Subject: Compact crane for indoor and rooftop work, 150 a year

Hello,

We supply lifting machines to hire fleets. Their customers set glass, plant and steelwork inside finished buildings, where no truck crane can go. We want a tracked mini spider crane and would take 150 a year.

It must lift 3,200 kg close in and 490 kg at 9.5 m from its slewing axis. Customers also place loads over parapets and in under slabs: up to 1,000 kg near the machine, 300 kg at 17 m height, and 100 kg at 14.8 m radius.

To reach the job it drives through a doorway 900 mm wide and 2,100 mm high, fits a 3.6 m hoist platform, and climbs a 15 degree ramp. Complete, it may weigh 3,300 kg. Set up for full loads, it has to stand in a bay 5.5 m square. It works on finished floors, and outdoors in rain.

No exhaust is allowed. Please use a 48 V battery and a 7.5 kW drive, as in our other machines, so that fitters and spares are shared. We need an hour of full-power running in total per charge, and an overnight recharge from a 230 V, 16 A socket.

It must satisfy EN 13000, and its overload protection must take account of how the machine is standing.

Our target is €90,000 ex works. We understand that you have machining, pressing, welding and painting in house, and buy from foundries, forges, plastics moulders, and makers of hydraulics and electronics.

Could you send us a concept?

Kind regards,
Purchasing, lifting equipment

## Design

**Three limits that pull against each other**

The doorway, the platform and the 9.5 m reach set the layout. I put the boom's pivot 880 mm behind the slewing axis and 1,505 mm up. Drawn in, the boom's head pin is then 2,525 mm ahead of the pivot, and it must go to about 10.4 m. That is 7.84 m of travel. With three moving sections each would slide 2.61 m, but the outer section is only 2.48 m long. So there are four moving sections of 1,960 mm stroke inside a fixed one. Extended and level, the head pin lies 9,485 mm from the slewing axis, and the sheave head hangs its axle another 115 mm ahead.

A longer boom can't reach in over a parapet, so I add a four-section luffing jib. Carried on top, its 206 mm depth would bring the machine, 1,906 mm high with its tracks drawn in, to at least 2,112 mm, too high for the door. It folds upside down under the boom. It comes off with two 25 mm pins, to make room for the hoist's sheave head.

A one-piece outrigger with the reach I need would stand about 2.8 m high. Each leg therefore folds at a knee and travels upright at a corner of the frame.

**The load on one foot**

When one foot goes light, the crane rests on a diagonal pair. As a first sum, for a 2,500 kg crane with 3,200 kg right under the head pin, at 1.65 m, and feet 3.1 m from the centre, the foot under the boom takes 5,700 × 9.81 / 2 = 28 kN, plus 52 kN m / 6.2 m = 8 kN. With a tenth for hoisting I design for 40 kN.

The longest leg setting reaches 2.82 m from its swing pin, which gives 113 kN m there. The bush centres are 114 mm apart, so each bush carries about 990 kN: 183 MPa on 90 × 60 mm. That needs steel-backed bronze rated at 250 MPa. The frame's plates, some 210 mm apart, take about 540 kN. At the lower bush the pin sees 27 kN m, or 380 MPa at 90 mm diameter. A 70 mm pin would see about 800 MPa, beyond the 650 MPa I allow for tempered 42CrMo4. Below the hub, where the moment is smaller, the pin steps down to 70 mm and leaves the frame's lower eye wider. A 25 mm ring of 450 HB plate doubles that eye, and a 10 mm pad doubles the 20 mm top plate.

At the end of the lift stroke the foot load makes 40 × 2.40 = 96 kN m about the leg's root. On a 0.336 m lever that is 285 kN, or 363 bar in a 100 mm bore. The pump gives 230 bar, which is enough to jack the unladen crane. During a lift, check valves rated at 420 bar hold the leg.

**Lifting, turning and telescoping**

One 7.5 kW pump serves every powered motion; the legs' swing, knees and extensions are set by hand and pinned. Separate electric actuators would each have to hold their own peak load, and a leg's is 285 kN. The pump gives 16 L/min at 230 bar, or 6.1 kW of oil power.

Two 70 mm cylinders lift the boom. At 200 bar they push with 154 kN on a 0.65 m lever: 100 kN m with the boom level. Under the level, drawn-in boom the 3,200 kg hangs 2.64 m ahead of the pivot and asks 31.4 kN × 2.64 m = 83 kN m, and the boom adds about 7. At 80 degrees the lever has shrunk to 0.36 m and leaves 55 kN m; 1,450 kg on the full boom then asks about 26, plus the boom's own weight.

The slewing ring sees about 60 kN m and is rated at 110. Its 86:1 worm drive locks itself and gives 4.8 kN m. Side slope of 1 degree asks about 1 kN m, which leaves the rest for friction, wind and starting.

One 100 mm cylinder moves the second boom section, and leaf chains move the other three. Separate cylinders would have to nest inside ever smaller sections. Once the boom is out I allow 2,000 kg at most. With the rope's pull, the last stage's chain carries 24.5 kN and the cylinder four times that, 98 kN of its 157. The 3,200 kg is for the drawn-in boom, where the inner sections butt on a bulkhead and spare the chains.

The winch pulls 1,050 kg, and four falls bring 3,200 kg down to 800 kg each before losses.

The jib must swing 180 degrees to unfold, and a cylinder pinned straight to it would lose its lever on the way. It works through two pairs of links instead. The upper pair is screwed to its pin by flags, so that both links turn as one. With 1,000 kg on the level, drawn-in jib, I estimate 138 kN in the 90 mm cylinder. It gives 127 kN at 200 bar and 146 at the relief valve.

**Tracks that drop as they widen**

The tracks slide on 30 degree guides. Drawn in, they are 770 mm wide over the belts; moved out, 1,060. Each moves 145 mm sideways and 84 mm in height. The crane is thus about 1,906 mm high at the door, and has 240 mm under its rear skids when wide. Level guides would give up one or the other.

Each final drive gives 900 N m at a 137.5 mm pitch radius, so both pull 13.1 kN. A 15 degree ramp asks 7.3 kN at 2,870 kg, plus about 3 for rolling. The rubber belts are non-marking.

**Plate instead of tooling**

At 150 machines a year every boom section has its own shape, so neither roll tooling nor press dies would pay at this price. Castings for the leg brackets would need patterns and still need boring. I cut plates by laser, fold the shells and housings on a brake, saw the track guides from square tube, and turn bosses and pins. Bores that must line up are finished after welding.

Most structure is S355, and the column's sides and walls are S690QL. The boom's five lower shells, and both shells of the second and third jib sections, are 450 HB plate, preheated for welding; I count on 700 MPa of yield. Under the slide pads I estimate up to about 500 MPa in the boom, too much for S355. Using the dearer plate only where load or wear demands it serves the price, and it keeps those walls at 3 and 4 mm. The most loaded nylon boom pads see 19 MPa: 145 kN shared by two 45 degree faces of 135 × 40 mm. Shims set them to each welded section.

Cylinders, winch, slew drive, final drives, track rollers, idlers, belts and chains are bought, and so are the electrics but for the relay board.

**Oil, signals and stopping**

A rotary union with slip ring feeds the turret. Reels carry oil and signals along the boom. A selector valve lets one pair of hoses serve jib luff and jib telescope, so they can't move together.

Sensors read each leg's swing, knee hole, extension and ground contact. From these the controller works out the tipping lines and cuts the load chart. Two force-guided relays, the stop button and the radio stop lie in series, and any one drops the main contactor and dumps the pump.

**Building and servicing**

Weldments are finished and painted before fitting. Tracks go into the frame first, then slew drive, housings, front legs and turret. The boom is nested from the smallest section outward and pinned on, then the jib, and last the rear legs. Belt tension is set through a cover in the track beam, and pads and chains are greased through the open boom mouths.

**Check against the brief**

The model that follows doesn't have the ballast yet, nor the strengthening of legs, leg cylinders, frame eyes and jib shells, nor a larger luff cylinder and a longer jib stroke; these, the hoist rope and fatigue hold up its release. The feet's loose spreader pads are left out of it.

- 3,200 kg close in: met by lift cylinders, winch and ring, with the jib off, as for every lift on the rope; not shown for the 7 mm rope, which in grade 1960 breaks at about 31 kN, 4 times a fall's 7.8 kN before losses, so its size and grade must be worked out to EN 13000; missed by the legs as drawn. They are to be tested with a proof load on a diagonal pair of feet: at the 2,650 kg or so that I now expect without the jib, and 60 kN m on the ring, a foot takes 28.7 + 9.7 = 38 kN, or 42 with the tenth for hoisting, about 6% over my design load. Legs, their cylinders and frame eyes must be worked out again for 42 kN plus half the ballast below, and for the proof load, and strengthened where they fall short: 44 kN already brings the cylinders to 363 × 44 / 40 = 399 of their 420 bar.
- 490 kg at 9.5 m: reach met, 9.6 m. Missed over the side: I estimate tipping there at only 1.2 times the load, so the controller may cut it. Ballast must go low in the frame, its weight worked out for EN 13000's stability; 3,300 − 2,870 − 25 for the feet's spreader pads = 405 kg is free for it and for the strengthening of legs and jib.
- 1,000 kg on the jib: possible only above 200 bar, with 6% left at the relief valve by estimate, and less once the jib's shells are strengthened. That is too little, so the luff cylinder needs a larger bore: 100 mm would give 157 kN at 200 bar. Its room and the links' loads must be worked out, and the lift tested. The jib's hook has no rope, so its loads rise and fall with boom and jib.
- 300 kg at 17 m height: height met with the crane jacked up 0.25 m, which the load chart asks for; load to be tested. With the tracks at floor level the hook's seat comes to 16.8 m, 0.2 m short; jacked up, it comes to 16.8 + 0.25 = 17.05 m. The legs can do it: thigh, lower leg and foot, less the root's height, give 0.13 + 0.45 + 0.05 − 0.34 = 0.29 m.
- 100 kg at 14.8 m: reach met by only 5 mm as drawn, 14.805 m, without droop, which must be worked out and covered by a longer jib stroke; load to be tested. Each of the jib's three stages slides 1,145 mm, as 1,130 mm would give 14.76 m, 40 mm too little: 14.76 + 3 × 0.015 = 14.805 m. The jib's sensor has 5 m of wire, as 4 m would be too short: 0.93 m drawn in, plus 3 × 1.145 m of travel, is 4.37 m.
- Doorway: met, about 810 mm over the wrapped leg hoses and 1,906 mm high.
- 3.6 m platform: met, 3.17 m, or about 3.24 m over hose bends.
- 3,300 kg: within it by estimate, to be weighed. The design mass is 2,500 kg; with jib and tackle I expect about 2,870, the spreader pads add 25, and ballast and strengthening may take it up to the limit.
- 5.5 m bay: met with legs at 45 degrees, 4.92 × 4.76 m over the feet. The spreader pads, laid square to the bay, add 0.40 − 0.13 = 0.27 m each way: 5.19 × 5.03 m.
- Ramp: enough pull by estimate, as 3,300 kg asks 8.4 + 3.4 = 11.8 kN of the 13.1, but the rolling part is a guess; pull and stability on it are to be tested. Where the ramp begins, the battery housing clears it by only about 14 mm with the tracks drawn in, and by 98 mm with them out, so the handbook has it driven wide there. Finished floors: met by the belts; for the feet, four loose spreader pads come with the crane, 400 × 400 × 40 mm in polyethylene. Up to 44 kN, with ballast, on a bare 130 mm steel disc would be 3.3 MPa; spread through the pad at only 45 degrees, it lies on a 210 mm disc and is 1.3 MPa, which screed and parquet bear as pressure. Whether a floating screed or the slab carries the 44 kN in bending isn't shown: it must be worked out for each floor, and larger spreaders laid where needed. Rain: to be tested.
- 48 V, 7.5 kW and no exhaust: met. Shared spares: open until the buyer names the battery and motor of the other machines. Running time: 200 Ah / 180 A = 1.1 h from full to empty, less what the 24 V units draw and the battery management holds back, so the hour is to be worked out with these and tested, and a larger battery fitted if it falls short. Recharge at 60 A: about 3.5 h, met.
- EN 13000: to be assessed. Overload protection: the sensors are there, and its working is to be tested. €90,000: not costed.

The column's neck sees an estimated 345 MPa while slewing. S355 would leave only 355 / 345 = 1.03 there, so its side plates are S690QL, dearer to buy and weld: 690 / 345 = 2.0. The walls welded between them stretch with them, and are of the same steel. I have given the neck 200 mm radii, but it needs strain gauges. The tightest spot is the jib's shells: at full reach the first pads stand only 221 mm apart, and the shells come to about 660 of 700 MPa under them. They need thicker walls or doublers there, to be worked out for the longer stroke, which brings the pads closer still unless the sections grow with it. Fatigue is not worked out, and pin-hole edges in the legs may yield locally. Fatigue must be worked out for column, boom, jib and legs.

design.py (build123d, millimetres) builds the pieces and their assembly, and ends with product, the parts list, where each made piece names the folder of its shop programs. Its other words: bodies: what moves as one, the first standing still; joins: how the copies of a body hold; joints: a tree, each at 0 in the pose drawn; stops: copies that meet at the end of a range; loops: pins that close a linkage; couples: gears, screws, belts and cables; cables: drawn only; order: each copy with the way it comes from, and how far; show: about six seconds of the product at work; yearly: how many are made in a year; spec: the ratings, loads, sizes and flows of such a product; drives: what moves each axis; tools: tool points with their payload. Part 1 of 7:

FILE: design.py
"""Tracked mini spider crane, 3.2 t, battery electro-hydraulic, with its jib folded under the boom.

The origin lies on the floor under the slewing axis; the boom head points to -x.
Side outlines are lists of (x, z) corners, (x, z, radius) rounded corners and Eye(x, z, radius) arcs round a pin.
"""

import functools
import math
from collections import defaultdict, namedtuple

from build123d import *


Eye = namedtuple("Eye", "x y r")


def polar(radius, angle, centre=(0, 0)):
    return (centre[0] + radius * math.cos(math.radians(angle)), centre[1] + radius * math.sin(math.radians(angle)))


def circle_of(count, diameter, start=0, centre=(0, 0)):
    return [polar(diameter / 2, start + 360 * k / count, centre) for k in range(count)]


def swung(point, centre, angle):
    """The point turned about the centre, from +x toward +z."""
    return polar(math.dist(point, centre), heading(centre, point) + angle, centre)


def heading(a, b):
    return math.degrees(math.atan2(b[1] - a[1], b[0] - a[0]))


# Fits
PIN_PLAY, END_PLAY, PRESS, WELD_GAP, PACKING = 0.1, 0.3, 0.06, 0.3, 2  # packing: shims between a rigid part and a welded fork, chosen to suit
PIN_D, BIG_PIN_D, SMALL_PIN_D, FOOT_PIN_D = 35, 50, 25, 20
HEAD_OVER, HEAD_T, CAP_T = 13, 5, 6
BUSH_D, BOSS_D, BIG_BUSH_D, BIG_BOSS_D, BUSH_L, BUSH_FLANGE, GREASE_WAY = 41, 60, 58, 80, 34, 1.6, 23
CLINCH = {5: (6.4, 8.7, 2), 6: (8.7, 11, 4)}  # hole, body and height of a clinch nut
CLEAR = {3: 3.4, 5: 5.5, 6: 6.6, 8: 9, 10: 11, 12: 13.5, 16: 17.5, 20: 22, 36: 37}
PITCH = {3: 0.5, 5: 0.8, 6: 1, 8: 1.25, 10: 1.5, 12: 1.75, 16: 2, 18: 1, 20: 2.5, 22: 1.5, 36: 1.5}
TAP_DRILL = {5: 4.2, 6: 5, 8: 6.8, 10: 8.5, 12: 10.2, 16: 14, 18: 17, 20: 17.5, 22: 20.5, 36: 34.5}
SUNK, THIN_NUT = 2.24, {10: 5, 16: 8}  # ISO 10642 head over thread diameter; ISO 4035 heights

# Tracks: rubber belt 180 x 72 x 41
TRACK_Y, TRACK_IN, BELT_W, LINKS, TEETH = 440, 145, 180, 41, 12
IDLER, SPROCKET = (-512, 160), (532, 160)
BELT_INNER, BELT_PITCH_R, BELT_OUTER, TREAD_R, GUIDE_R = 132, 137.5, 148, 160, 110
ROLLER_X, ROLLER_Z, ROLLER_D, ROLLER_WAIST, ROLLER_W = (-290, -125, 0, 155, 280), 88, 120, 72, 116
BEAM_HALF, BEAM_T, BEAM_FRONT, BEAM_REAR, BEAM_LOW, BEAM_HIGH = 62, 8, -570, 370, 72, 245
BEAM_WINDOW, TRACK_RINGS, BULKHEAD_X, BULKHEAD_T = (-100, 186), ((-345, 185), (165, 185)), -85, 20
IDLER_W, WHEEL_T, YOKE_T, YOKE_H, YOKE_BACK, YOKE_TIP, YOKE_BEND = 96, 20, 10, 50, 148, 30, 15
HUB_D, HUB_BOLTS, MOTOR_D, MOTOR_BOLTS = 160, 192, 140, 170
DRIVE_RIB, DRIVE_RIB_H, DRIVE_RIB_T = ((250, 42), (520, 95)), 40, 6  # its ends: x, and height over or under the sprocket's axis
BEAM_END_X, BEAM_END_T = 358, 6
SLOPE, SLIDE_W, SLIDE_L, SLIDE_Z, SLIDE_X = 30, 70, 470, 190, (-200, 110)  # near track; the far one is staggered
GUIDE_W, GUIDE_FROM, GUIDE_L = 80, 215, 285
WIDEN_X, WIDEN_TOP, LUG_H = -28, (95, 418), 32
WIDEN_L = (TRACK_Y + WIDEN_TOP[0] - BEAM_HALF - BEAM_T - LUG_H) / math.cos(math.radians(SLOPE))
WIDEN = TRACK_IN / math.cos(math.radians(SLOPE))

# Centre frame
FRAME_X, FRAME_Y, FRAME_LOW, FRAME_TOP, TOP_T, BOTTOM_T = 465, 385, 450, 660, 20, 12
WALL_H = FRAME_TOP - TOP_T - FRAME_LOW - BOTTOM_T
SPINE_Y, SPINE_T, END_T, CROSS_X, CROSS_T, POCKET_X, POCKET_Y = 215, 8, 12, 155, 10, 285, 375
POCKET_SCREWS = [(x, z) for x in (-215, 0, 215) for z in (-58, 58)]
HOOD_BOLTS = [(y, z) for y in (-165, 165) for z in (500, 605)]
HOSE_Z, HOSE_WAY, BANK_BOLTS = 555, 90, ((-110, 0), (110, 0))
SLEW_HOSES, SLEW_WAY, SPINE_HOSES = (-420, 112), 52, (-225, 225)
HOSE_GUARD_Y, HOSE_GUARD = 152, [(275, FRAME_LOW), (275, 280, 20), (340, 250, 20), (436, 250, 10), (436, FRAME_LOW)]
SLIDE_WINDOW, TRACK_HOSES, TRACK_WAY = (90, -10, 200, 20), ((340, 130), (320, 86)), 56  # the openings in the bottom plate
FRAME_RING, SENSOR_LEAD = (265, 345, 85), (135, 45)  # lashing ring: x, y, height; the lead's hole lies inboard of the swing pin

# Outriggers: x runs outward from the swing pin
SWING, SWING_STEPS, LOCK_R, SWING_LOCK_D, LOCK_D = (400, 320), (0, 22.5, 45, 67.5), 80, 20, 16
SWING_PIN_D, SWING_SPIGOT_D, SWING_BUSH_D, SWING_BUSH_L, SWING_HUB_D, HUB_WAIST_D, SWING_RING_T, SWING_PAD_T = 90, 70, 95, 60, 130, 110, 25, 10
SWING_TOP, SWING_EYE_R, SWING_LOCK_L, SWING_LOCK_OUT = FRAME_TOP + SWING_PAD_T, FRAME_X - SWING[0] - 3, 50, 55
SWING_GRIP = SWING_TOP - FRAME_LOW + SWING_RING_T
SWING_RING = [Eye(0, 0, SWING_EYE_R), (-135, SWING_EYE_R, 8), (-135, 40, 10), (-45, -45, 60), (38, -165, 10), (SWING_EYE_R, -165, 8)]
SWING_PAD = [Eye(0, 0, SWING_EYE_R), (-80, SWING_EYE_R, 8), (-80, 20, 6), (-116, 16, 8), (-116, -70, 50), (-35, -120, 40)]
LEG_PIN_D, LEG_BUSH_D, LEG_BOSS_D = 45, 51, 70
ROOT, RAM_FOOT, RAM_HEAD, KNEE = (375, 335), (108, 734), (358, 1520), (585, 1517)
LEG_LIFT, KNEE_STEPS, KNEE_LOCK_R, KNEE_LOCK_D, KNEE_LOCK_AT, SHIN_LEAN = 86, (119, 156), 180, 35, -34, -2
KNEE_OPEN, KNEE_EYE_R, LOCK_EYE_R, KNEE_LOCK_L = KNEE_STEPS[-1] + 1, 43, 40, 128  # the stop lies past the last hole, so that the pin takes the load
HUB_LOW, HUB_L, HUB_PLATE_T, HUB_R, TAIL_R, HUB_SHOULDER, HUB_TONGUE = 464, 174, 20, SWING_HUB_D / 2, 24, (70, 51), 145.5
HUB_WRAP, TAIL_WRAP = 42, 58  # where hub plate and tail begin, either side of the pin
STOP_R, STOP_D = 85, 20
STOP_OFF = math.degrees(math.acos((HUB_R - TAIL_R) / LOCK_R) - math.acos((HUB_R + STOP_D / 2) / STOP_R))
STOP_ANGLES = (-STOP_OFF, SWING_STEPS[-1] + STOP_OFF)
BRACKET_HALF, BRACKET_T, STRAP_T, THIGH_HALF, THIGH_T, DOUBLER_T, SHIN_HALF, SHIN_T = 24, 20, 12, 46, 6, 8, 35, 4
THIGH_IN, THIGH_OUT, THIGH_TOP, FLANGE_T, SHIN_FLANGE_T, ROOT_EYE_R = 400, 535, 1340, 6, 12, 50
OUTER_FLANGE = (555, 1420)  # from and to: it runs on between the knee's doublers
BRACKET_HEEL, HUB_BELOW, HUB_ABOVE = math.sqrt(HUB_R ** 2 - BRACKET_HALF ** 2), HUB_LOW + HUB_PLATE_T, HUB_LOW + HUB_L - HUB_PLATE_T
NOTCH_X, NOTCH_LOW, NOTCH_HIGH, NOTCH_R, HORN_ROOT, BRACKET_NECK = 92, 532, 588, 24, (148, 660), (280, 400)  # the hoses pass through the notch
BRACKET_SIDE = [(BRACKET_HEEL, HUB_BELOW), (HUB_SHOULDER[0], HUB_BELOW), (HUB_SHOULDER[0], HUB_LOW), (150, HUB_LOW, 100), (*BRACKET_NECK, 100), Eye(*ROOT, 44), (385, 420, 60), (345, 495, 60),
                (*HORN_ROOT, 60), Eye(*RAM_FOOT, 38), (HUB_SHOULDER[0], HUB_ABOVE), (BRACKET_HEEL, HUB_ABOVE), (BRACKET_HEEL, NOTCH_HIGH), (NOTCH_X, NOTCH_HIGH, NOTCH_R),
                (NOTCH_X, NOTCH_LOW, NOTCH_R), (BRACKET_HEEL, NOTCH_LOW)]
# A doubler outside each side takes the cylinder's pin down past both hub plates, as the sides are S355
BRACKET_DOUBLER_T = 12
BRACKET_DOUBLER = [(HUB_SHOULDER[0], HUB_LOW + 3, 3), (150, HUB_LOW + 3, 100), (198, 452, 5), (194, 580, 60), (*HORN_ROOT, 60), Eye(*RAM_FOOT, 38)]
BRACKET_GRIP = BRACKET_HALF + BRACKET_T + BRACKET_DOUBLER_T
TOP_STRAP, BOTTOM_STRAP = [(152, 654), (345, 493), (402, 382)], [(146, HUB_LOW + 1), BRACKET_NECK, (330, 326)]  # they box the neck down to the root boss
THIGH_WINDOW = [(445, 1430, 20), (510, 1430, 20), (530, 1545, 20), (425, 1545, 20)]  # it lightens the side behind the knee's doubler
BARREL_RELIEF = (383, 1471, 6)  # room for the cylinder's gland
THIGH_SIDE = [Eye(*ROOT, ROOT_EYE_R), (482, 423, 80), (THIGH_OUT, 545), (THIGH_OUT, THIGH_TOP, 120), (638, 1490, 50), (632, 1731, 28), (560, 1728, 60), (362, 1659, 35),
              Eye(*RAM_HEAD, 42), BARREL_RELIEF, (THIGH_IN, 1385, 120), (THIGH_IN, 540, 40), (384, 505, 40), (352, 420, 60)]
KNEE_DOUBLER = [(492, 1335, 22), (575, 1450, 40), Eye(*KNEE, 44), (627, 1725, 23), (561, 1723, 55), (367, 1655, 30), Eye(*RAM_HEAD, 36), (385, 1474, 10)]
ROOT_CHEEK = [Eye(*ROOT, ROOT_EYE_R - 3), (480, 425, 80), (528, 540, 12), (462, 560, 20), (389, 505, 15), (356, 420, 60)]
TUBE_IN, TUBE_DEEP, SHIN_WALL, SHIN_TIP, SHIN_TOP, SHIN_BACK = 587, 70, 4.5, 480, 1400, (748, 1370)
TUBE_TOP = KNEE[1] - LEG_BOSS_D / 2 - 4  # the tube runs up between the doublers to the knee's boss
SHIN_LOCK = polar(KNEE_LOCK_R, KNEE_LOCK_AT - SHIN_LEAN, KNEE)
SHIN_MOUTH_L, SHIN_MOUTH_T = 60, 20  # a bar between the sides backs the tube's lip, where the inner leg bears
SHIN_NOSE = (TUBE_IN + TUBE_DEEP + SHIN_MOUTH_T, SHIN_TIP + SHIN_MOUTH_L)
SHIN_STRAP = (620, KNEE[1] - LEG_BOSS_D / 2 - WELD_GAP / 2)  # from and to: it backs the wall under the inner leg's end, and runs on to the knee's boss
LOCK_RING_D = 60
SHIN_SIDE = [(TUBE_IN, SHIN_TIP), (SHIN_NOSE[0], SHIN_TIP), SHIN_NOSE, SHIN_BACK, Eye(*SHIN_LOCK, LOCK_EYE_R), Eye(*KNEE, KNEE_EYE_R), (TUBE_IN, SHIN_TOP, 60)]
SHIN_DOUBLER_T = 6
SHIN_DOUBLER = [(690, 1200, 8), (746, 1372), Eye(*SHIN_LOCK, LOCK_EYE_R - 1), Eye(*KNEE, KNEE_EYE_R - 1), (588, 1405, 60), (625, 1370, 60)]
SHIN_CAP, CAP_OFF = (15, 180), LOCK_EYE_R - 1  # from and to along the line from knee to lock, and beside it
INNER_TUBE, INNER_WALL, INNER_L, INNER_OUT, INNER_LOCK_Z = 60, 8, 470, 200, 640
LOCK_STROKE, LOCK_SCREWS, SEAT_T, BUFFER_Z, BUFFER_L = 16, (-21, 21), 8, 856, 20
STOW_Z, STOW_H, STOW_D, STOW_L, STOW_Y = 1150, 15.5, 12, 24, 18  # a pin through two lugs locks the folded leg
SWITCH_D, SWITCH_IN, SWITCH_SEAT, KNEE_SWITCH_AT, LEG_SWITCH_Z = 18, 11.5, (60, 32), 150, 915
TARGET_HALF, TARGET_LIP, TARGET_T = 16, 36, 4
SENSOR_AT, SENSOR_R = 146, 61  # the angle sensor's foot lies inboard of the swing pin
SENSOR_SCREWS = [(SENSOR_R, -18), (SENSOR_R, 18)]
FOOT, FOOT_D, FOOT_T, FOOT_LUG, FOOT_HALF, FOOT_TILT, FOOT_RANGE = (TUBE_IN + TUBE_DEEP / 2, 435), 130, 10, 40, 32, -148, (-151, 35)
INNER_TOP, INNER_OVERRUN = FOOT[1] - 22 + INNER_L, 1
LEG_STOP_Z = INNER_TOP + INNER_OVERRUN + 3  # one M6 screw stops the inner leg just past each of its lock holes

# Housings
HOOD_Y, HOOD_T, HOOD_TOP, LID_T, LID_EDGE, LID_HEM, MOUNT_T = 245, 4, 930, 2, 900, 830, 10
LID_Y, NOSE_Y, LID_IN = HOOD_Y + LID_T, 125, 560
PACK_END, PACK_NOSE, PACK_FLOOR, PACK_WAIST, PACK_CHIN = -1345, -1405, 255, 555, 341
PACK_KEEL = [(-FRAME_X - MOUNT_T, 425), (-640, 425), (-720, PACK_FLOOR), (-1119, PACK_FLOOR), (PACK_END, PACK_CHIN)]
PACK_WINDOWS = [[(-1310, 365, 8), (-1200, 328, 8), (-1200, 385, 8), (-1055, 467, 5), (-1295, 457, 10)],
                [(-1158, 312, 8), (-800, 305, 8), (-800, 425, 8), (-1015, 425, 20), (-1158, 350, 10)]]
PACK_LID_SCREWS = [(-1295, 858), (-1128, 625), (-600, 850)]
REAR_END, REAR_TAIL, REAR_FLOOR = 1140, 1215, 335
REAR_KEEL = [(FRAME_X + MOUNT_T, 425), (640, 425), (700, REAR_FLOOR), (REAR_END, REAR_FLOOR)]
SKID_Y, SKID_T, SKID = 132, 6, [REAR_KEEL[0], (REAR_KEEL[0][0], 262, 20), (520, 240, 30), (750, 240, 8), (625, 312, 40), (560, REAR_KEEL[0][1])]
SKID_WINDOWS = [[(486, 266, 12), (524, 266, 12), (524, 370, 12), (486, 370, 12)], [(552, 268, 8), (665, 268, 6), (552, 335, 8)]]
REAR_LID_SCREWS = [(600, 850), (1085, 858)]
DOOR_HINGE, DOOR_Z, DOOR_CATCH, INLET, EARTH_STUD = (PACK_NOSE - 8, 70), 640, (135, 565), (-10, 660), (-60, 600)
INLET_SCREWS = [(INLET[0], INLET[1] + z) for z in (-45, 45)]
MOUNT_WINDOW = (-140, 455, 140, 610, 20)  # between the bolts, where the frame's end wall closes the housing
BATTERY_X, BATTERY = -920, (380, 440, 470)
BATTERY_BOLTS = [(x, y) for x in (-150, 150) for y in (-180, 180)]
TRAY_Z, TRAY_T = PACK_FLOOR + HOOD_T + BATTERY[2], 5
TRAY_UNITS = {"Controller": (-1050, -90, 170), "Contactor": (-690, 120, 70), "Main fuse": (-690, -20, 90), "Converter": (-690, -130, 100), "Radio receiver": (-880, -110, 90)}
BOARD, BOARD_AT, BOARD_HOLES = (120, 80, 1.6), (-950, 85), [(x, y) for x in (-55, 55) for y in (-35, 35)]
TRAY_WINDOWS = [(-1120, -140, -980, -45), (-1160, 15, -1075, 155), (-830, -40, -775, 150)]  # they save weight
BOARD_COVER_SCREWS = [(-95, 0), (95, 0)]
CHARGER_SCREWS, INVERTER_SCREWS = [(-1296, 591), (-1296, 800)], [(790, 700), (990, 700)]
MOTOR_AT, MOTOR_H, MOTOR_L, MOTOR_FEET = (720, -112), 115, 280, [(x, y) for x in (50, 230) for y in (-90, 90)]
PUMP_PILOT, PUMP_BOLTS = 82.55, 106.4  # SAE A
TANK_AT, TANK, TANK_T, TANK_PLATE = (920, 125), (350, 210, 470), 3, 8
TANK_BOLTS = [(x, y) for x in (-195, 195) for y in (-70, 70)]
FILTER_AT, BREATHER_AT = (80, 0), (-110, 40)

# Slew drive and turret
RING_H, INNER_BOLTS, OUTER_BOLTS = 110, (20, 300), (16, 390)  # count and circle
WORM_AT, WORM_R, WORM_Z, WORM_RATIO = 227, 250, 55, 86
UNION_D, UNION_BOLTS, FORK_BOLTS = 120, 160, [(-125, -25), (-125, 25)]
DISC_D, DISC_T, DISC_TOP = 560, 20, FRAME_TOP + RING_H + 20
PIVOT, LIFT_FOOT, LIFT_HEAD, WINCH, BOOM_LIFT = (880, 1505), (463, 990), (-588, 1540), (705, 1355), 80
COLUMN_HALF, COLUMN_T, CHEEK_HALF, CHEEK_T, LIFT_Y, FLAG_R, FLAG_T = 107, 12, 230, 10, 175, 36, 4
LIFT_HOSES, LAMP_LEAD, DRUM_R = (60, 930), (10, 1012), 68
COLUMN_BACK = [(240, DISC_TOP), (500, 935), (545, 1000), (560, 1180)]
COLUMN_FRONT = [(254, 1115), (434, 1400)]  # open above, for the winch's rope
THROAT_R = 200  # both hollows of the column's neck
COLUMN_SIDE = [(-240, DISC_TOP), *COLUMN_BACK[:3], (562, 1215, THROAT_R), Eye(*WINCH, 112), Eye(*PIVOT, 62), (760, 1600, 50), (620, 1600, 50), (420, 1505, 30), (412, 1402, 80),
               (210, 1080, THROAT_R), (-240, 1055)]
TRAY_SECTION = [(-240, 1040), (-240, 840), (-380, 840), (-485, 995), (-485, 1040)]
TURRET_CHEEK = [(-140, DISC_TOP), (140, DISC_TOP), (215, 862, 60), Eye(*LIFT_FOOT, 44), (-130, 1097, 15), (-185, 1044), (-490, 1044), (-490, 992), (-383, 836), (-200, 836, 40)]
COVER_Y, COVER_T = 300, 2
COVER = [(-500, 1062), (-213, 1062), (-147, 995), (103, 995), (146, 935), (135, 856), (-15, 837), (-358, 837), (-420, 872), (-432, 950), (-500, 1000)]
COVER_SCREWS = [(-468, 1030), (-160, 975), (98, 975), (130, 935)]
HATCH, HATCH_LOCK, HATCH_HINGE = [(-420, 1030, 6), (-300, 1030, 6), (-285, 940, 6), (-375, 915, 6), (-412, 965, 6)], (-350, 1010), [(-362, 935), (-336, 942)]
TRAY_RIM_T = 6
LAMP_AT, LAMP_Z, LAMP_SCREWS, TURRET_RING = (10, -280), 1098, [(-8, 1045), (28, 1045)], (-60, 1055)
WINCH_BOLTS, CRANE_BANK_BOLTS, LATCH_SCREWS = circle_of(4, 150, 45, WINCH), [(-310, -120), (-310, 120)], [(-420, -150), (-350, -150)]
TRAY_LID_SCREWS = [(x, y) for x in (-465, -260) for y in (-205, 205)]

# Leaf chains: plate height, width, length of an end block, and the tread and pin of a heel roller. They break at 156, 100 and 40 kN.
Chain = namedtuple("Chain", "high wide block tread pin")
BL588, BL488, LL0688 = Chain(15, 43, 45, 80, PIN_D), Chain(12, 36, 36, 64, PIN_D), Chain(8.7, 20, 28, 44, FOOT_PIN_D)
# A stage is what a middle section carries: chains that push the next section out, over a roller at x = sheave and from a bar on the section around it
# (front x, depth, height), and chains that pull it in, round a roller at the heel. Each chain has the y of its runs.
Stage = namedtuple("Stage", "push push_ys sheave bar pull pull_ys")
# Drawn in, the inner sections butt on the second one's bulkhead, and 3200 kg does not hang on the chains. Once they are out, the chart allows 2000 kg at most:
# with the hoist rope's pull that is 76, 49 and 24 kN, a quarter of the breaking load. 490 kg on the full, level boom is pulled in with 42, 18 and 6 kN.
BOOM_STAGES = [Stage(BL588, (-22, 22), -988, (-888, 80, 40), BL488, (-27.5, 27.5)), Stage(BL488, (-19, 19), -1190, (-1100, 40, 70), BL488, (0,)),
               Stage(BL488, (0,), -1462, (-1340, 40, 60), LL0688, (0,))]
SHEAVE_D, CHAIN_CLEAR, ANCHOR_SET, ANCHOR_SHIM, ANCHOR_LIP, ANCHOR_TAIL, ANCHOR_DROP, ANCHOR_BOLT = 80, 1.5, 10, 4, 12, 15, 18, 11
CHAIN_LUG_T, HEEL_STEP, HEEL_BAR, JIB_HEEL_BAR, HEEL_BLOCK = 6, 18, (25, 20), (20, 16), (100, 31, 20)
ROLLER_BORE, ROLLER_BUSH_L = {PIN_D: 39, FOOT_PIN_D: 23}, {PIN_D: 30, FOOT_PIN_D: 15}  # ISO 3547 wrapped bushes

# Boom and jib sections, each about its own centre line with the mouth toward -x.
# mouth: (x, z) corners from the lower side up; the hump of a collar carries the chains' anchors and roller.
Section = namedtuple("Section", "wide high wall bevel rear mouth collar plugs stage")
BOOM_Z, BOOM_STROKE, COLLAR_T, RIM_T, RIM_OUT = 1730, 1960, 8, 10, 14
BOOM = [  # the bevels are as wide above as below, for the pads
    Section(210, 350, 4, 40, 1200, [(-1280, -50), (-1163, 0), (-930, 100)],
            [(-1270, -122), (-1270, -48, 10), (-930, 98, 50), (-930, 215, 20), (-896, 260, 12), (-802, 260, 12), (-765, 212, 30), (-640, 205, 40), (-560, 172), (-520, 110, 20), (-760, 60, 60),
             (-985, -122, 12), (-1034, -61, 20), (-1114, -44, 20), (-1157, -65, 20), (-1160, -122, 8)],
            [(-1225, -75), (-820, 102)], None),
    Section(190, 312, 4, 40, 1173, [(-1380, -30), (-1326, 0), (-1100, 106)],
            [(-1370, -106), (-1370, -27, 10), (-1102, 109, 20), (-1102, 253, 6), (-1030, 262, 25), (-940, 200, 20), (-940, 106, 10), (-1290, -44, 10), (-1290, -106)],
            [(-1329, -70), (-1050, 86)], BOOM_STAGES[0]),
    Section(170, 268, 4, 37, 1153, [(-1480, -30), (-1442, 0), (-1340, 80)],
            [(-1470, -91), (-1470, -25, 10), (-1342, 77, 20), (-1342, 229, 6), (-1215, 247, 40), (-1110, 195, 20), (-1110, 117, 10), (-1390, -24, 10), (-1390, -91)],
            [(-1430, -58), (-1262, 66)], BOOM_STAGES[1]),
    Section(150, 230, 4, 37, 1153, [(-1560, -8), (-1555, 0), (-1525, 45)],
            [(-1550, -73), (-1550, -5, 10), (-1525, 42, 20), (-1525, 178, 30), (-1465, 198, 40), (-1350, 175, 20), (-1350, 83, 10), (-1488, -25, 10), (-1488, -73)],
            [(-1519, -42), (-1448, 46)], BOOM_STAGES[2]),
    Section(130, 192, 4, 37, 1153, [(-1566, -36), (-1580, 0), (-1529, 38)], None, [], None),
]
HUMP_T = 6
HUMP_DOUBLERS = {"boom 2": [(-1096, 177, 5), (-1060, 198, 10), (-1020, 150, 15), (-960, 128, 10), (-943, 140, 5), (-943, 199, 15), (-1030, 258, 20), (-1096, 249, 5)],
                 "boom 3": [(-1336, 171, 5), (-1262, 170, 20), (-1216, 140, 20), (-1194, 101, 10), (-1127, 116, 10), (-1113, 168, 20), (-1113, 193, 10), (-1215, 243, 35), (-1336, 225, 5)]}
SIDE_DOUBLER = [(-505, 1792, 5), (-505, 1858, 5), (-440, 1858, 15), (-380, 1835, 15), (-317, 1848, 10), (-300, 1792, 5)]
# Pads lie on the bevels, each on a pack of shims that is chosen on the section as it was welded. With 490 kg on the full, level boom,
# the first pairs bear 145 kN, which is 19 MPa, and there the bevels are doubled.
Pad = namedtuple("Pad", "long wide holes")
BEVEL_PAD, SMALL_PAD, PAD_SHIM, PAD_PLAY, PAD_GRIP = Pad(135, 40, (30,)), Pad(60, 16, (-11, 11)), 1, 0.5, 3.5
SHOE_END, SHOE_H, SHOE_FLOOR, SHOE_SCREWS = 8, 12, 6.5, (-52, -20)
SHOE_L = BEVEL_PAD.long + 2 * (SHOE_END + END_PLAY)
BEVEL_DOUBLER, BEVEL_DOUBLERS = (600, 40, 8), {"boom 1": [(-930, 1)], "boom 2": [(-955, 1), (226, -1)], "boom 3": [(126, -1)], "jib 2": [(1160, -1)]}  # from x; above or below
JIB_BEVEL_DOUBLER = (500, 20, 8)
MOUTH_DOUBLER, SHOE_SCREW_ROOM = (170, 8), 16  # under the first section's shoes: its length and thickness
END_PLATE_T, END_RIB, TELE_Z, JIB_TELE_Z, JIB_BULKHEAD_T = 20, (200, 50, 20), 20, 15, 12
HEAD_PINS, HEAD_T_PLATE = ((-1645, 1680), (-1578, 1806)), 12
HEAD_CHEEK = [(-1680, 1590, 25), (-1564, 1562, 20), (-1564, 1728, 20), (-1529, 1778, 10), (-1529, 1850, 15), (-1570, 1884, 15), (-1638, 1800, 40), (-1682, 1700, 40)]
# The jib's 20.5 kN m goes from the cheeks through two end plates, butt-welded to floor and roof of the last section and to an angle inside each of its corners.
HEAD_PLATE, HEAD_DOUBLER = (64, 20), (250, 44, 6)  # the plates' height and thickness; the angles' length, leg and thickness
PLUG_THREAD, PLUG_HEAD, PLUG_HOLE, PLUG_SLOT, PLUG_SHIM = 36, 52, 38, (6, 4), 2
TELE_BOLTS, JIB_TELE_BOLTS = [(y, z) for y in (-70, 70) for z in (-45, 45)], [(y, z) for y in (-40, 40) for z in (-20, 20)]
# The lug's top is butt-welded to the collar, and a gusset closes each end of the ear
COLLAR_EDGE = [(x, BOOM_Z + z - WELD_GAP / 2) for x, z, _ in BOOM[0].collar[9:11]]
LIFT_LUG = [Eye(*LIFT_HEAD, 42), (-400, 1620, 40), (-365, 1790, 20), (-515, 1790, 20), *[polar(far, heading(*COLLAR_EDGE), COLLAR_EDGE[0]) for far in (30, 143)], (-660, 1620, 40)]
LIFT_LUG_T, LIFT_GUSSETS, EAR_T, PIVOT_EAR_Y = 15, (-620, -455), 8, 150
REEL_AT, REEL_D, REEL_FACE = (-128, 1735), 320, -290
REEL_BOLTS = [(-80, 110), (80, 110)]
REEL_SCREWS = circle_of(4, 196, 45)
GUIDES = [(-1052, 1743), (-1212, 1762), (-1331, 1770), (-1392, 1790)]
GUIDE_OUT, GUIDE_SLOPE, GUIDE_ROLLERS, GUIDE_SCREWS = 42, 34, [(-28, 0), (28, 0)], [(-11, 0), (11, 0)]
HEAD_SCREWS, HEAD_OUT, HEAD_SPOOL, HEAD_SOCKET, SOCKET_LEAN = [(-1566, 1862), (-1556, 1843)], 120, (-1497, 1772), (-1480, 1720), -35
COUPLING_X, COUPLINGS, SELECTOR, SELECTOR_SCREWS = -1545, [(106, 1906), (106, 1874)], -1795, (-38, 38)
BLOCK_HALF, BLOCK_T, BLOCK_Y, BLOCK_R, BLOCK_SHEAVE_D, BLOCK_SHEAVE_W = 46, 10, -200, 48, 150, 30
BETWEEN_CHEEKS = BOOM[4].wide - 1.5  # the length of the sleeves by which sheave head and jib adapter hang in the boom's head
HEAD_BLOCK, HEAD_BLOCK_STUDS = (446, 1578), [(475, 1818), (384, 1780)]
# With the jib off, the sheave head is turned round and hangs here and on the lower jib pin. The rope comes under the boom onto the top of the sheaves, and leaves
# them in front; nothing but the keeper, where the rope always lies in its groove, crosses between the sides below the sleeves.
HEAD_BLOCK_PIN, HEAD_KEEPER = polar(math.dist(*HEAD_BLOCK_STUDS), 302, HEAD_PINS[0]), 355
BECKET, LIMIT_SCREWS = (412, 1690), [(490, 1712), (490, 1748)]  # for four falls the rope ends on a stud outside one side
HEAD_BLOCK_SIDE = [Eye(*HEAD_BLOCK, BLOCK_R), (*polar(BLOCK_R + 4, HEAD_KEEPER + 32, HEAD_BLOCK), 30), (545, 1720, 25), Eye(*HEAD_BLOCK_STUDS[0], 28), (436, 1804, 4), Eye(*HEAD_BLOCK_STUDS[1], 30),
                   (404, 1732, 8), Eye(*BECKET, 30)]
HOOK_BLOCK, HOOK_BLOCK_STUDS, BLOCK_HOOK, STRIKER_SCREWS = (150, 1570), [(140, 1798), (138, 1668)], (178, 1752), [(174, 1705), (174, 1683)]
HOOK_BLOCK_SIDE = [Eye(*HOOK_BLOCK, BLOCK_R), (212, 1620, 20), (212, 1775, 20), Eye(*HOOK_BLOCK_STUDS[0], 40), (62, 1838, 15), (62, 1740, 15), (108, 1725, 15)]
WEDGE_SOCKET, WEDGE_W, ROPE_D = (-325, 1616), 28, 7

JIB_Z, JIB_STROKE, JIB_LUFF = 1285, 1145, 180
# 1000 kg along the jib puts 9.7 kN on each chain, whichever way it points.
JIB_STAGES = [Stage(LL0688, (-12.5, 12.5), 425, (490, 25, 25), LL0688, (-12.5, 12.5)), Stage(LL0688, (0,), 258, (355, 25, 25), LL0688, (0,))]
JIB = [  # the luff cylinder's thrust doubles the moment in the first section: 38.7 kN m and 131 kN ahead of the ears
    Section(146, 206, 6, 26, 1860, [(400, -20), (418, 0), (475, 62)], [(404, -68), (404, -17, 10), (478, 62), (560, 62, 10), (480, -68, 10)], [(450, -22)], None),
    Section(120, 168, 3, 22, 1832, [(320, -20), (336, 0), (380, 50)], [(322, -56), (322, -17, 10), (384, 54), (455, 54), (393, -16, 10), (393, -56)], [(358, -26)], JIB_STAGES[0]),
    Section(100, 136, 3, 20, 1820, [(240, -14), (252, 0), (285, 36)], [(242, -40), (242, -10, 10), (286, 40), (362, 40), (313, -16, 10), (313, -40)], [(280, -4)], JIB_STAGES[1]),
    Section(80, 104, 3, 18, 1820, [(165, -10), (168, 0), (175, 15)], None, [], None),
]
JIB_HALF, JIB_TOP = JIB[0].wide / 2, JIB_Z + JIB[0].high / 2
# With 1000 kg on the level jib, in line, the cylinder pushes with 138 kN, the lower links pull with 189 kN, and the upper ones push with 201 kN.
JIB_PIVOT, LINK_A, LINK_B, KNUCKLE, JIB_RAM = (-1820, 1535), (-1690, 1550), (-1762, 1362), (-1415, 1498), (-640, 1435)
ADAPTER_HALF, ADAPTER_T, JIB_EAR_T, STUB_PLATE_T, UPPER_LINK_T, LOWER_LINK_T, RAM_LUG_T = 40, 20, 20, 5, 15, 25, 12
LINK_B_HALF = JIB_HALF + JIB_EAR_T + STUB_PLATE_T + END_PLAY
LINK_A_HALF, LINK_BUSH_D, LINK_EYES, LINK_NIPPLE, JIB_BUSH_L = LINK_B_HALF - END_PLAY - UPPER_LINK_T, 55, (46, 44), 85, 40  # the bushes bear 75 MPa
# The adapter is a box between the boom's cheeks: a web lies inside its straight nose, and a flange behind the pins.
ADAPTER_NOSE, ADAPTER_WEB, ADAPTER_BACK, ADAPTER_WEB_T = ((-1772, 1594), (-1632, 1792)), (45, 190, 5), ((-1608, 1622), (-1573, 1772)), 10  # web: from, length and inset
ADAPTER = [Eye(*JIB_PIVOT, 44), (-1745, 1470, 30), Eye(*LINK_A, 46), (-1590, 1625, 60), (-1590, 1694, 120), Eye(*HEAD_PINS[1], 27), (*ADAPTER_NOSE[1], 30), (*ADAPTER_NOSE[0], 120)]
SADDLE_D, SADDLE_T, TREAD_D, TREAD_WALL, TREAD_W, JIB_HOSE_D = 140, 5, 101.6, 4, 28, 12
JIB_EAR = [Eye(*JIB_PIVOT, 44), (-1864, 1360, 120), (-1904, 1288, 12), (-1852, 1256, 20), (-1730, 1260, 60), (-1648, 1324, 60), Eye(-1590, 1334, 10), (-1706, 1376, 110)]
EAR_BRIDGE, EAR_BRIDGE_T, STUB_SCREWS, LEAD_CLIP = (-1858, 1445), 10, [(-1828, 1330), (-1716, 1314)], (-1840, 1408)  # bridge: its front and top
RAM_LUG = [(-810, 1290, 15), (-575, 1290, 15), (-575, 1380, 60), Eye(*JIB_RAM, 45), (-810, 1350, 20)]
# The hook hangs under the unfolded jib, clear of its mouths at any angle
HOOK, HOOK_REST, HOOK_BACK, HOOK_SHANK, HOOK_SWING = (-110, 1385), (-110, 1245), 52, 48, 239
HOOK_LEAN = heading(HOOK, HOOK_REST) + math.degrees(math.asin((HOOK_BACK + (SMALL_PIN_D - PIN_PLAY) / 2) / math.dist(HOOK, HOOK_REST)))
TIP_T, TIP_CHEEK = 8, [(-232, 1312), (-232, 1258), (-190, 1200, 15), Eye(*HOOK_REST, 32), Eye(*HOOK, 28), (-164, 1324, 30)]
JIB_GUARD_SCREWS, JIB_REEL_SCREWS, JIB_BUMPER, POST_L = [(-1625, 1302), (-1510, 1302)], [(-1215, 1312), (-1065, 1312)], (-1385, 1240), 23
WIRE_EYES, WIRE_EYE_H = [(-545, 1300), (-150, 1300)], 15  # the sensor's wire runs through the first, and ends in the second

ORANGE, BLACK, ZINC = "#f4560c paint", "#2c2e31 paint", "zinc steel"
PLATE, STRONG_PLATE = "structural steel S355", "structural steel S690QL"
MILD, SHEET, ALLOY, WEAR, BRONZE = "mild steel S235", "steel DC01", "alloy steel 42CrMo4", "wear steel 450 HB", "phosphor bronze"  # pins are cut from tempered bar
HIGH_TENSILE = WEAR
ACETAL, NYLON = "acetal (POM)", "PA6"


# ---------------------------------------------------------------- features

PIECES, MAKERS = {}, {}


def listed(entry, name=None):
    def note(function):
        make = functools.cache(function)
        make.piece = name or function.__name__[len("make_"):].replace("_", " ").capitalize()
        PIECES[make.piece], MAKERS[make.piece] = entry(function.__name__[len("make_"):]), make
        return make
    return note


def made(material, finish, **facts):
    return listed(lambda folder: {"folder": folder, "material": material, "finish": finish, **facts})


def bought(what, name=None, **facts):
    return listed(lambda folder: {"bought": what, **facts}, name)


def thread(d, start, end, male=False):
    return {"male": male, "d": d, "pitch": PITCH[d], "from": list(start), "to": list(end)}


def outline(nodes):
    """A face on the XY plane through corners, rounded corners and eyes."""
    if sum(a[0] * b[1] - b[0] * a[1] for a, b in zip(nodes, [*nodes[1:], nodes[0]])) < 0:
        nodes = nodes[::-1]
    wraps = [n.r if isinstance(n, Eye) else 0 for n in nodes]
    ways = [heading(a, b) + math.degrees(math.asin((ra - rb) / math.dist(a[:2], b[:2])))
            for a, b, ra, rb in zip(nodes, [*nodes[1:], nodes[0]], wraps, [*wraps[1:], wraps[0]])]
    ends = []
    for node, wrap, way_in, way_out in zip(nodes, wraps, [ways[-1], *ways], ways):
        if wrap:
            ends.append((polar(wrap, way_in - 90, node), polar(wrap, way_out - 90, node), way_in))
        else:
            back = (node[2] if len(node) > 2 else 0) * abs(math.tan(math.radians(way_out - way_in) / 2))
            ends.append((polar(-back, way_in, node), polar(back, way_out, node), way_in))
    edges = []
    for (start, end, way), following in zip(ends, [*ends[1:], ends[0]]):
        if math.dist(start, end) > 1e-3:
            edges.append(Edge.make_tangent_arc(start, polar(1, way), end))
        if math.dist(end, following[0]) > 1e-3:
            edges.append(Edge.make_line(end, following[0]))
    return Face(Wire(edges))


def rectangle(x0, y0, x1, y1, r=0):
    return [(x0, y0, r), (x1, y0, r), (x1, y1, r), (x0, y1, r)]


def oval(a, b, width):
    return [Eye(*a, width / 2), Eye(*b, width / 2)]


def slab(nodes, thick, z=0, plane=Plane.XY, mode=Mode.ADD):
    extrude(plane.offset(z) * outline(nodes), thick, dir=plane.z_dir, mode=mode)


def window(nodes, plane=Plane.XY, reach=100):
    slab(nodes, 2 * reach, -reach, plane, Mode.SUBTRACT)


def holes(d, *spots, plane=Plane.XY, reach=100):
    with Locations(*[plane * Pos(x, y) for x, y in spots]):
        Cylinder(d / 2, 2 * reach, mode=Mode.SUBTRACT)


def disc(d, thick, z=0, at=(0, 0)):
    with Locations((*at, z + thick / 2)):
        Cylinder(d / 2, thick)


def rod(d, a, b, mode=Mode.ADD):
    a, b = Vector(a), Vector(b)
    with Locations(Plane((a + b) / 2, z_dir=b - a)):
        Cylinder(d / 2, (b - a).length, mode=mode)


def block(low, high, r=0, mode=Mode.ADD):
    slab(rectangle(*low[:2], *high[:2], r), high[2] - low[2], low[2], mode=mode)


def lathe(profile, at=Location(), mode=Mode.ADD):
    """Revolves (radius, z) corners about z; a third number is that corner's chamfer."""
    corners = []
    for before, corner, after in zip([profile[-1], *profile], profile, [*profile[1:], profile[0]]):
        corners += [polar(corner[2], heading(corner, other), corner) for other in (before, after)] if len(corner) > 2 else [corner]
    add(at * Solid.revolve(Plane.XZ * outline(corners), 360, Axis.Z), mode=mode)


def blind_thread(d, depth, at):
    """A tapped hole that goes down the -z of `at`, with its tap drill's run-out and point."""
    core, bottom = TAP_DRILL[d] / 2, -depth - 3 * PITCH[d]
    lathe([(0, 0), (d / 2, 0), (d / 2, -depth), (core, -depth), (core, bottom), (0, bottom - 0.6 * core)], at, Mode.SUBTRACT)


def countersunk(d, top, *spots):
    with Locations(*[(x, y, top) for x, y in spots]):
        CounterSinkHole(CLEAR[d] / 2, SUNK * d / 2, top + 1, 90)


def facing(point, way, across=None):
    """A place at the point whose z runs along `way`."""
    return Location(Plane(point, x_dir=across, z_dir=way))


def fold(facets, thick, radius, inside):
    """Folded sheet from its outer facets, each a list of (x, y, z) corners, with a radius as a fourth number.

    Each facet is bent from the first earlier one with which it shares an edge; other shared edges are welded seams.
    Bends that meet in a corner stop short of it, for relief.
    """
    sides = lambda facet: [(a[:3], b[:3]) for a, b in zip(facet, [*facet[1:], facet[0]])]
    normal = lambda facet: sum((Vector(a).cross(Vector(b)) for a, b in sides(facet)), Vector()).normalized()
    facets, bends = [list(f) for f in facets], {}
    if normal(facets[0]).dot(Vector(facets[0][0][:3]) - Vector(inside)) < 0:
        facets[0].reverse()
    for k, facet in enumerate(facets[1:], 1):
        parent, edge = next((j, e) for j in range(k) for e in sides(facets[j]) if e in sides(facet) or e[::-1] in sides(facet))
        if edge in sides(facet):
            facet.reverse()
        bends[edge] = parent
    owner = {edge: k for k, facet in enumerate(facets) for edge in sides(facet)}
    normals = [normal(f) for f in facets]
    angle = lambda e: normals[owner[e]].get_signed_angle(normals[owner[e[::-1]]], Vector(e[1]) - Vector(e[0]))

    def setback(edge):
        if edge[::-1] not in owner:
            return 0
        slope = math.tan(math.radians(abs(angle(edge))) / 2)
        if edge in bends or edge[::-1] in bends:
            return slope * (radius + thick * (angle(edge) > 0))
        return slope * thick + WELD_GAP / 2

    solids, trimmed = [], {}
    for facet, out in zip(facets, normals):
        edges, corners = sides(facet), []
        inward = [out.cross((Vector(b) - Vector(a)).normalized()) for a, b in edges]
        for k, corner in enumerate(facet):
            (n1, s1), (n2, s2) = ((inward[j], setback(edges[j])) for j in (k - 1, k))
            lean = n1.dot(n2)
            corners.append(Vector(corner[:3]) + (n1 * (s1 - lean * s2) + n2 * (s2 - lean * s1)) / (1 - lean ** 2))
        trimmed.update(zip(edges, zip(corners, [*corners[1:], corners[0]])))
        plane = Plane(corners[0], x_dir=corners[1] - corners[0], z_dir=out)
        flat = [(*tuple(plane.to_local_coords(c))[:2], *f[3:]) for c, f in zip(corners, facet)]
        solids.append(Solid.extrude(plane * outline(flat), -thick * out))
    for edge, parent in bends.items():
        (a, b), (d, c), out, turn = trimmed[edge], trimmed[edge[::-1]], normals[parent], angle(edge)
        along = (b - a).normalized()
        reliefs = [1.5 * thick * any(end in other for other in bends if other != edge) for end in edge]
        a, b = a + along * (max(0, (c - a).dot(along)) + reliefs[0]), b + along * (min(0, (d - b).dot(along)) - reliefs[1])
        axis = Axis(a - out * (radius + thick), along) if turn > 0 else Axis(a + out * radius, -along)
        solids.append(Solid.revolve(Face(Wire.make_polygon([a, b, b - out * thick, a - out * thick])), abs(turn), axis))
    add(solids)


def trough(section, half):
    """Facets of a strip that follows (x, z) corners, `half` wide to each side."""
    return [[(a[0], -half, a[1]), (b[0], -half, b[1]), (b[0], half, b[1]), (a[0], half, a[1])] for a, b in zip(section, section[1:])]


def across(facet):
    return [(c[0], -c[1], *c[2:]) for c in facet]


def side_plane(y):
    """A sketch plane at y on which (x, z) outlines lie as they are; its normal is -y."""
    return Plane.XZ.offset(-y)


def along(a, b, y=0, turn=1):
    """The place of a strip from a to b; its thickness lies to the left of that line, or to the right if turn is -1."""
    dx, dz = b[0] - a[0], b[1] - a[1]
    return facing((a[0], y, a[1]), (-dz * turn, 0, dx * turn), (dx, 0, dz))


# ---------------------------------------------------------------- screws, pins and bushes

def shank(d, length):
    lathe([(0, 0), (d / 2, 0), (d / 2, -length, 0.6), (0, -length)])


def hexagon(flats, thick, z=0, mode=Mode.ADD):
    slab(circle_of(6, flats / math.cos(math.radians(30))), thick, z, mode=mode)


def hex_bolt(d, length):
    flats, head = {5: (8, 3.5), 6: (10, 4), 8: (13, 5.3), 10: (16, 6.4), 12: (18, 7.5)}[d]
    with BuildPart() as bolt:
        hexagon(flats, head)
        shank(d, length)
    return bolt.part


def cap_screw(d, length):
    head, key = {5: (8.5, 4), 6: (10, 5), 8: (13, 6), 10: (16, 8), 12: (18, 10), 16: (24, 14)}[d]
    with BuildPart() as screw:
        lathe([(0, 0), (head / 2, 0), (head / 2, d, d / 12), (0, d)])
        shank(d, length)
        hexagon(key, d, d / 2, Mode.SUBTRACT)
    return screw.part


def button_screw(d, length):
    head, high, key = {3: (5.6, 2.4, 2), 5: (9.5, 2.75, 3), 6: (10.5, 3.3, 4), 8: (14, 4.4, 5), 10: (17.5, 5.5, 6)}[d]
    with BuildPart() as screw:
        lathe([(0, 0), (head / 2, 0), (head / 2, 0.2 * high), (0.42 * head, 0.6 * high), (0.3 * head, high), (0, high)])
        shank(d, length)
        hexagon(key, high, 0.4 * high, Mode.SUBTRACT)
    return screw.part


def sunk_screw(d, length):
    with BuildPart() as screw:
        lathe([(0, 0), (SUNK * d / 2, 0), (d / 2, (1 - SUNK) * d / 2), (d / 2, -length, 0.6), (0, -length)])
        hexagon({6: 4, 8: 5, 10: 6}[d], d, -0.4 * d, Mode.SUBTRACT)
    return screw.part


def hex_nut(d, high):
    with BuildPart() as nut:
        hexagon({6: 10, 10: 16, 12: 18, 16: 24, 20: 30, 36: 55}[d], high)
        holes(d, (0, 0))
    return nut.part


def headed_pin(d, grip):
    """The head lies under z = 0; an M8 screw holds the cap on the far end."""
    r, head, end = (d - PIN_PLAY) / 2, (d + HEAD_OVER) / 2, grip + END_PLAY
    with BuildPart() as pin:
        lathe([(0, -HEAD_T), (head, -HEAD_T, 1), (head, 0), (r, 0), (r, end, 1), (0, end)])
        blind_thread(8, 18, Pos(0, 0, end))
    return pin.part

def pin_cap(d):
    with BuildPart() as cap:
        lathe([(0, 0), ((d + HEAD_OVER) / 2, 0), ((d + HEAD_OVER) / 2, CAP_T, 1), (0, CAP_T)])
        countersunk(8, CAP_T, (0, 0))
    return cap.part


def flanged_bush(bore, outer, length, flange=BUSH_FLANGE, over=5):
    with BuildPart() as bush:
        lathe([(bore / 2, flange, 0.5), (outer / 2 + over, flange), (outer / 2 + over, 0), ((outer + PRESS) / 2, 0), ((outer + PRESS) / 2, -length, 0.8), (bore / 2, -length)])
    return bush.part


def sleeve(outer, bore, length):
    """A boss or spacer about its middle, with lead-ins at both ends."""
    with BuildPart() as boss:
        lathe([(bore / 2, -length / 2, 0.8), (outer / 2, -length / 2, 0.8), (outer / 2, length / 2, 0.8), (bore / 2, length / 2, 0.8)])
    return boss.part


def greased_boss(outer, bore, length, nipple=0):
    """Its nipple, toward +x, feeds the room between its two bushes."""
    with BuildPart() as boss:
        add(sleeve(outer, bore, length))
        rod(6, (0, 0, nipple), (outer, 0, nipple), Mode.SUBTRACT)
    return boss.part


def clinch_nut(d):
    hole, body, high = CLINCH[d]
    with BuildPart() as nut:
        lathe([(d / 2, -0.9), (hole / 2, -0.9), (hole / 2, 0), (body / 2, 0), (body / 2, high), (d / 2, high)])
    return nut.part


def grommet(hole, wall):
    """Its collar lies on z = 0."""
    with BuildPart() as ring:
        lathe([(hole / 2 - 2, 2, 1), (hole / 2 + 4, 2), (hole / 2 + 4, 0), (hole / 2, 0), (hole / 2, -wall - 1), (hole / 2 - 2, -wall - 1)])
    return ring.part


def spacer_tube(outer, wall, length):
    with BuildPart() as tube:
        disc(outer, length, -length / 2)
        holes(outer - 2 * wall, (0, 0), reach=length)
    return tube.part


def strip(length, width, thick):
    with BuildPart() as flat:
        slab(rectangle(0, -width / 2, length, width / 2), thick)
    return flat.part


def box_tube(wide, high, wall, start, end, corner=None):
    corner = corner or 2 * wall
    slab(rectangle(-wide / 2, -high / 2, wide / 2, high / 2, corner), end - start, start)
    slab(rectangle(wall - wide / 2, wall - high / 2, wide / 2 - wall, high / 2 - wall, corner - wall), end - start, start, mode=Mode.SUBTRACT)


@bought("ISO4017 M5x14", "Bolt M5x14")
def make_bolt_m5x14():
    return hex_bolt(5, 14)


@bought("ISO4017 M5x16", "Bolt M5x16")
def make_bolt_m5x16():
    return hex_bolt(5, 16)


@bought("ISO4017 M6x25", "Bolt M6x25")
def make_bolt_m6x25():
    return hex_bolt(6, 25)


@bought("ISO4017 M8x12", "Bolt M8x12")
def make_bolt_m8x12():
    return hex_bolt(8, 12)


@bought("ISO4017 M8x16", "Bolt M8x16")
def make_bolt_m8x16():
    return hex_bolt(8, 16)


@bought("ISO4017 M10x20", "Bolt M10x20")
def make_bolt_m10x20():
    return hex_bolt(10, 20)


@bought("ISO4017 M12x25", "Bolt M12x25")
def make_bolt_m12x25():
    return hex_bolt(12, 25)


@bought("ISO4017 M12x100", "Bolt M12x100")
def make_bolt_m12x100():
    return hex_bolt(12, 100)


@bought("ISO7380 M5x8", "Button screw M5x8")
def make_button_screw_m5x8():
    return button_screw(5, 8)


@bought("ISO7380 M5x10", "Button screw M5x10")
def make_button_screw_m5x10():
    return button_screw(5, 10)


@bought("ISO7380 M5x12", "Button screw M5x12")
def make_button_screw_m5x12():
    return button_screw(5, 12)


@bought("ISO7380 M6x10", "Button screw M6x10")
def make_button_screw_m6x10():
    return button_screw(6, 10)


@bought("ISO7380 M6x12", "Button screw M6x12")
def make_button_screw_m6x12():
    return button_screw(6, 12)


@bought("ISO7380 M6x16", "Button screw M6x16")
def make_button_screw_m6x16():
    return button_screw(6, 16)


@bought("ISO7380 M6x20", "Button screw M6x20")
def make_button_screw_m6x20():
    return button_screw(6, 20)


@bought("ISO7380 M6x30", "Button screw M6x30")
def make_button_screw_m6x30():
    return button_screw(6, 30)


@bought("ISO7380 M8x10", "Button screw M8x10")
def make_button_screw_m8x10():
    return button_screw(8, 10)


@bought("ISO7380 M10x20", "Button screw M10x20")
def make_button_screw_m10x20():
    return button_screw(10, 20)


@bought("ISO4762 M5x10", "Cap screw M5x10")
def make_cap_screw_m5x10():
    return cap_screw(5, 10)


@bought("ISO4762 M8x20", "Cap screw M8x20")
def make_cap_screw_m8x20():
    return cap_screw(8, 20)


@bought("ISO4762 M8x25", "Cap screw M8x25")
def make_cap_screw_m8x25():
    return cap_screw(8, 25)


@bought("ISO4762 M10x20", "Cap screw M10x20")
def make_cap_screw_m10x20():
    return cap_screw(10, 20)


@bought("ISO4762 M10x30", "Cap screw M10x30")
def make_cap_screw_m10x30():
    return cap_screw(10, 30)


@bought("ISO4762 M10x35", "Cap screw M10x35")
def make_cap_screw_m10x35():
    return cap_screw(10, 35)


@bought("ISO4762 M12x30", "Cap screw M12x30")
def make_cap_screw_m12x30():
    return cap_screw(12, 30)


@bought("ISO4762 M16x45", "Cap screw M16x45")
def make_cap_screw_m16x45():
    return cap_screw(16, 45)


@bought("ISO4762 M16x80", "Cap screw M16x80")
def make_cap_screw_m16x80():
    return cap_screw(16, 80)


@bought("ISO7045 M3x6", "Pan screw M3x6")
def make_pan_screw_m3x6():
    return button_screw(3, 6)


@bought("ISO10642 M8x20", "Countersunk screw M8x20")
def make_sunk_screw_m8x20():
    return sunk_screw(8, 20)


@bought("ISO10642 M10x25", "Countersunk screw M10x25")
def make_sunk_screw_m10x25():
    return sunk_screw(10, 25)


@bought("ISO4032 M6", "Nut M6")
def make_nut_m6():
    return hex_nut(6, 5.2)


@bought("ISO4032 M10", "Nut M10")
def make_nut_m10():
    return hex_nut(10, 8.4)


@bought("ISO4032 M12", "Nut M12")
def make_nut_m12():
    return hex_nut(12, 10.8)


@bought("ISO4032 M16", "Nut M16")
def make_nut_m16():
    return hex_nut(16, 14.8)


@bought("ISO4032 M20", "Nut M20")
def make_nut_m20():
    return hex_nut(20, 18)


@bought("ISO4035 M10", "Thin nut M10")
def make_thin_nut_m10():
    return hex_nut(10, THIN_NUT[10])


@bought("ISO4035 M16", "Thin nut M16")
def make_thin_nut_m16():
    return hex_nut(16, THIN_NUT[16])


@bought("nut DIN 439 M36 x 1.5", "Nut M36", finish=ZINC, material="steel", grams=230, threads=[thread(36, (0, 0, 0), (0, 0, 18))])
def make_nut_m36():
    return hex_nut(36, 18)


@bought("shim washers DIN 988, 13 x 30, packed to 2", finish="steel", material="steel", grams=9)
def make_packing():
    with BuildPart() as washer:
        disc(30, PACKING)
        holes(13, (0, 0))
    return washer.part


@made(ALLOY, BLACK)
def make_pin_cap():
    return pin_cap(PIN_D)


@made(ALLOY, BLACK)
def make_big_pin_cap():
    return pin_cap(BIG_PIN_D)


@made(ALLOY, BLACK)
def make_small_pin_cap():
    return pin_cap(SMALL_PIN_D)


@made(BRONZE, "bronze")
def make_bush():
    return flanged_bush(LEG_PIN_D, LEG_BUSH_D, BUSH_L)


@made(BRONZE, "bronze")
def make_big_bush():
    with BuildPart() as bush:
        add(flanged_bush(BIG_PIN_D, BIG_BUSH_D, BUSH_L))
        rod(5, (0, 0, -GREASE_WAY), (BIG_BOSS_D, 0, -GREASE_WAY), Mode.SUBTRACT)
    return bush.part


@bought("CLINCH M5", "Clinch nut M5")
def make_clinch_nut_m5():
    return clinch_nut(5)


@bought("CLINCH M6", "Clinch nut M6")
def make_clinch_nut_m6():
    return clinch_nut(6)


@bought("grease nipple DIN 71412 M6", finish=ZINC, material="steel", grams=3, threads=[thread(6, (0, 0, 0), (0, 0, -6), True)])
def make_grease_nipple():
    with BuildPart() as nipple:
        hexagon(7, 3)
        lathe([(0, 3), (2, 3), (2, 6), (3.25, 7), (3.25, 10, 1.5), (0, 10)])
        shank(6, 6)
    return nipple.part


@bought("weld-on swivel lashing ring 2 t", finish=BLACK, material="steel", grams=350)
def make_lashing_ring():
    with BuildPart() as ring:
        lathe([(0, 0), (18, 0), (18, 18, 3), (0, 18)])
        with Locations((0, -30, 10)):
            Torus(27, 7)
    return ring.part


# ---------------------------------------------------------------- hydraulic cylinders, along z from the base eye; the pins lie along y

Ram = namedtuple("Ram", "bore outer rod closed stroke pin base_wide rod_wide")
PISTON_L, GLAND_L = 32, 28


def barrel_floor(ram):
    return 1.6 * min(ram.pin, PIN_D) + 8


def eye(d, pin, wide, z):
    rod(d, (0, -wide / 2, z), (0, wide / 2, z))
    rod(pin, (0, -wide, z), (0, wide, z), Mode.SUBTRACT)


def barrel(ram, valve=None, neck=0):
    """valve: from and to along the barrel, and the side on which the load-holding block sits; neck: a longer gland."""
    floor, eye_d = barrel_floor(ram), ram.pin + 28
    end = floor + PISTON_L + ram.stroke + GLAND_L
    with BuildPart() as tube:
        lathe([(0, floor - 8), (ram.outer / 2, floor - 8, 5), (ram.outer / 2, end + neck, 3), (ram.rod / 2 + 0.05, end + neck), (ram.rod / 2 + 0.05, end - GLAND_L),
               (ram.bore / 2, end - GLAND_L), (ram.bore / 2, floor), (0, floor)])
        block((-0.4 * eye_d, -min(ram.base_wide, ram.bore) / 3, 0), (0.4 * eye_d, min(ram.base_wide, ram.bore) / 3, floor - 6))
        eye(eye_d, ram.pin, ram.base_wide, 0)
        if valve:
            start, stop, side = valve
            near, far = sorted((side * (ram.bore / 2 + 1), side * (ram.outer / 2 + 32)))
            block((near, -22, start), (far, 22, stop), 3)
            rod(20, (side * (ram.outer / 2 + 16), 0, start - 25), (side * (ram.outer / 2 + 16), 0, stop + 30))
    return tube.part


def piston_rod(ram, out=0):
    """Drawn `out` from the closed end."""
    floor, top = barrel_floor(ram) + out, ram.closed + out
    with BuildPart() as plunger:
        lathe([(0, floor), (ram.bore / 2 - 0.05, floor), (ram.bore / 2 - 0.05, floor + PISTON_L), (ram.rod / 2, floor + PISTON_L), (ram.rod / 2, top), (0, top)])
        eye(ram.pin + 28, ram.pin, ram.rod_wide, top)
    return plunger.part


def tele_barrel(bore, outer, rod_d, stroke, bolts, bolt_d):
    """The flange at the gland stands on z = 0, and the barrel reaches down into the sections; its nose leads the last one back over it."""
    wide, high = (max(abs(b[k]) for b in bolts) + 1.2 * bolt_d for k in (0, 1))
    floor = -GLAND_L - PISTON_L - stroke
    with BuildPart() as tube:
        block((-wide, -max(high, outer / 2 + 5), 0), (wide, max(high, outer / 2 + 5), 14), 8)
        holes(rod_d + 0.1, (0, 0))
        holes(CLEAR[bolt_d], *bolts)
        lathe([(0, floor - 52), (0.3 * outer, floor - 52), (outer / 2 + 2, floor - 16), (outer / 2 + 2, floor - 6), (outer / 2, floor), (outer / 2, 0), (rod_d / 2 + 0.05, 0), (rod_d / 2 + 0.05, -GLAND_L), (bore / 2, -GLAND_L), (bore / 2, floor), (0, floor)])
    return tube.part
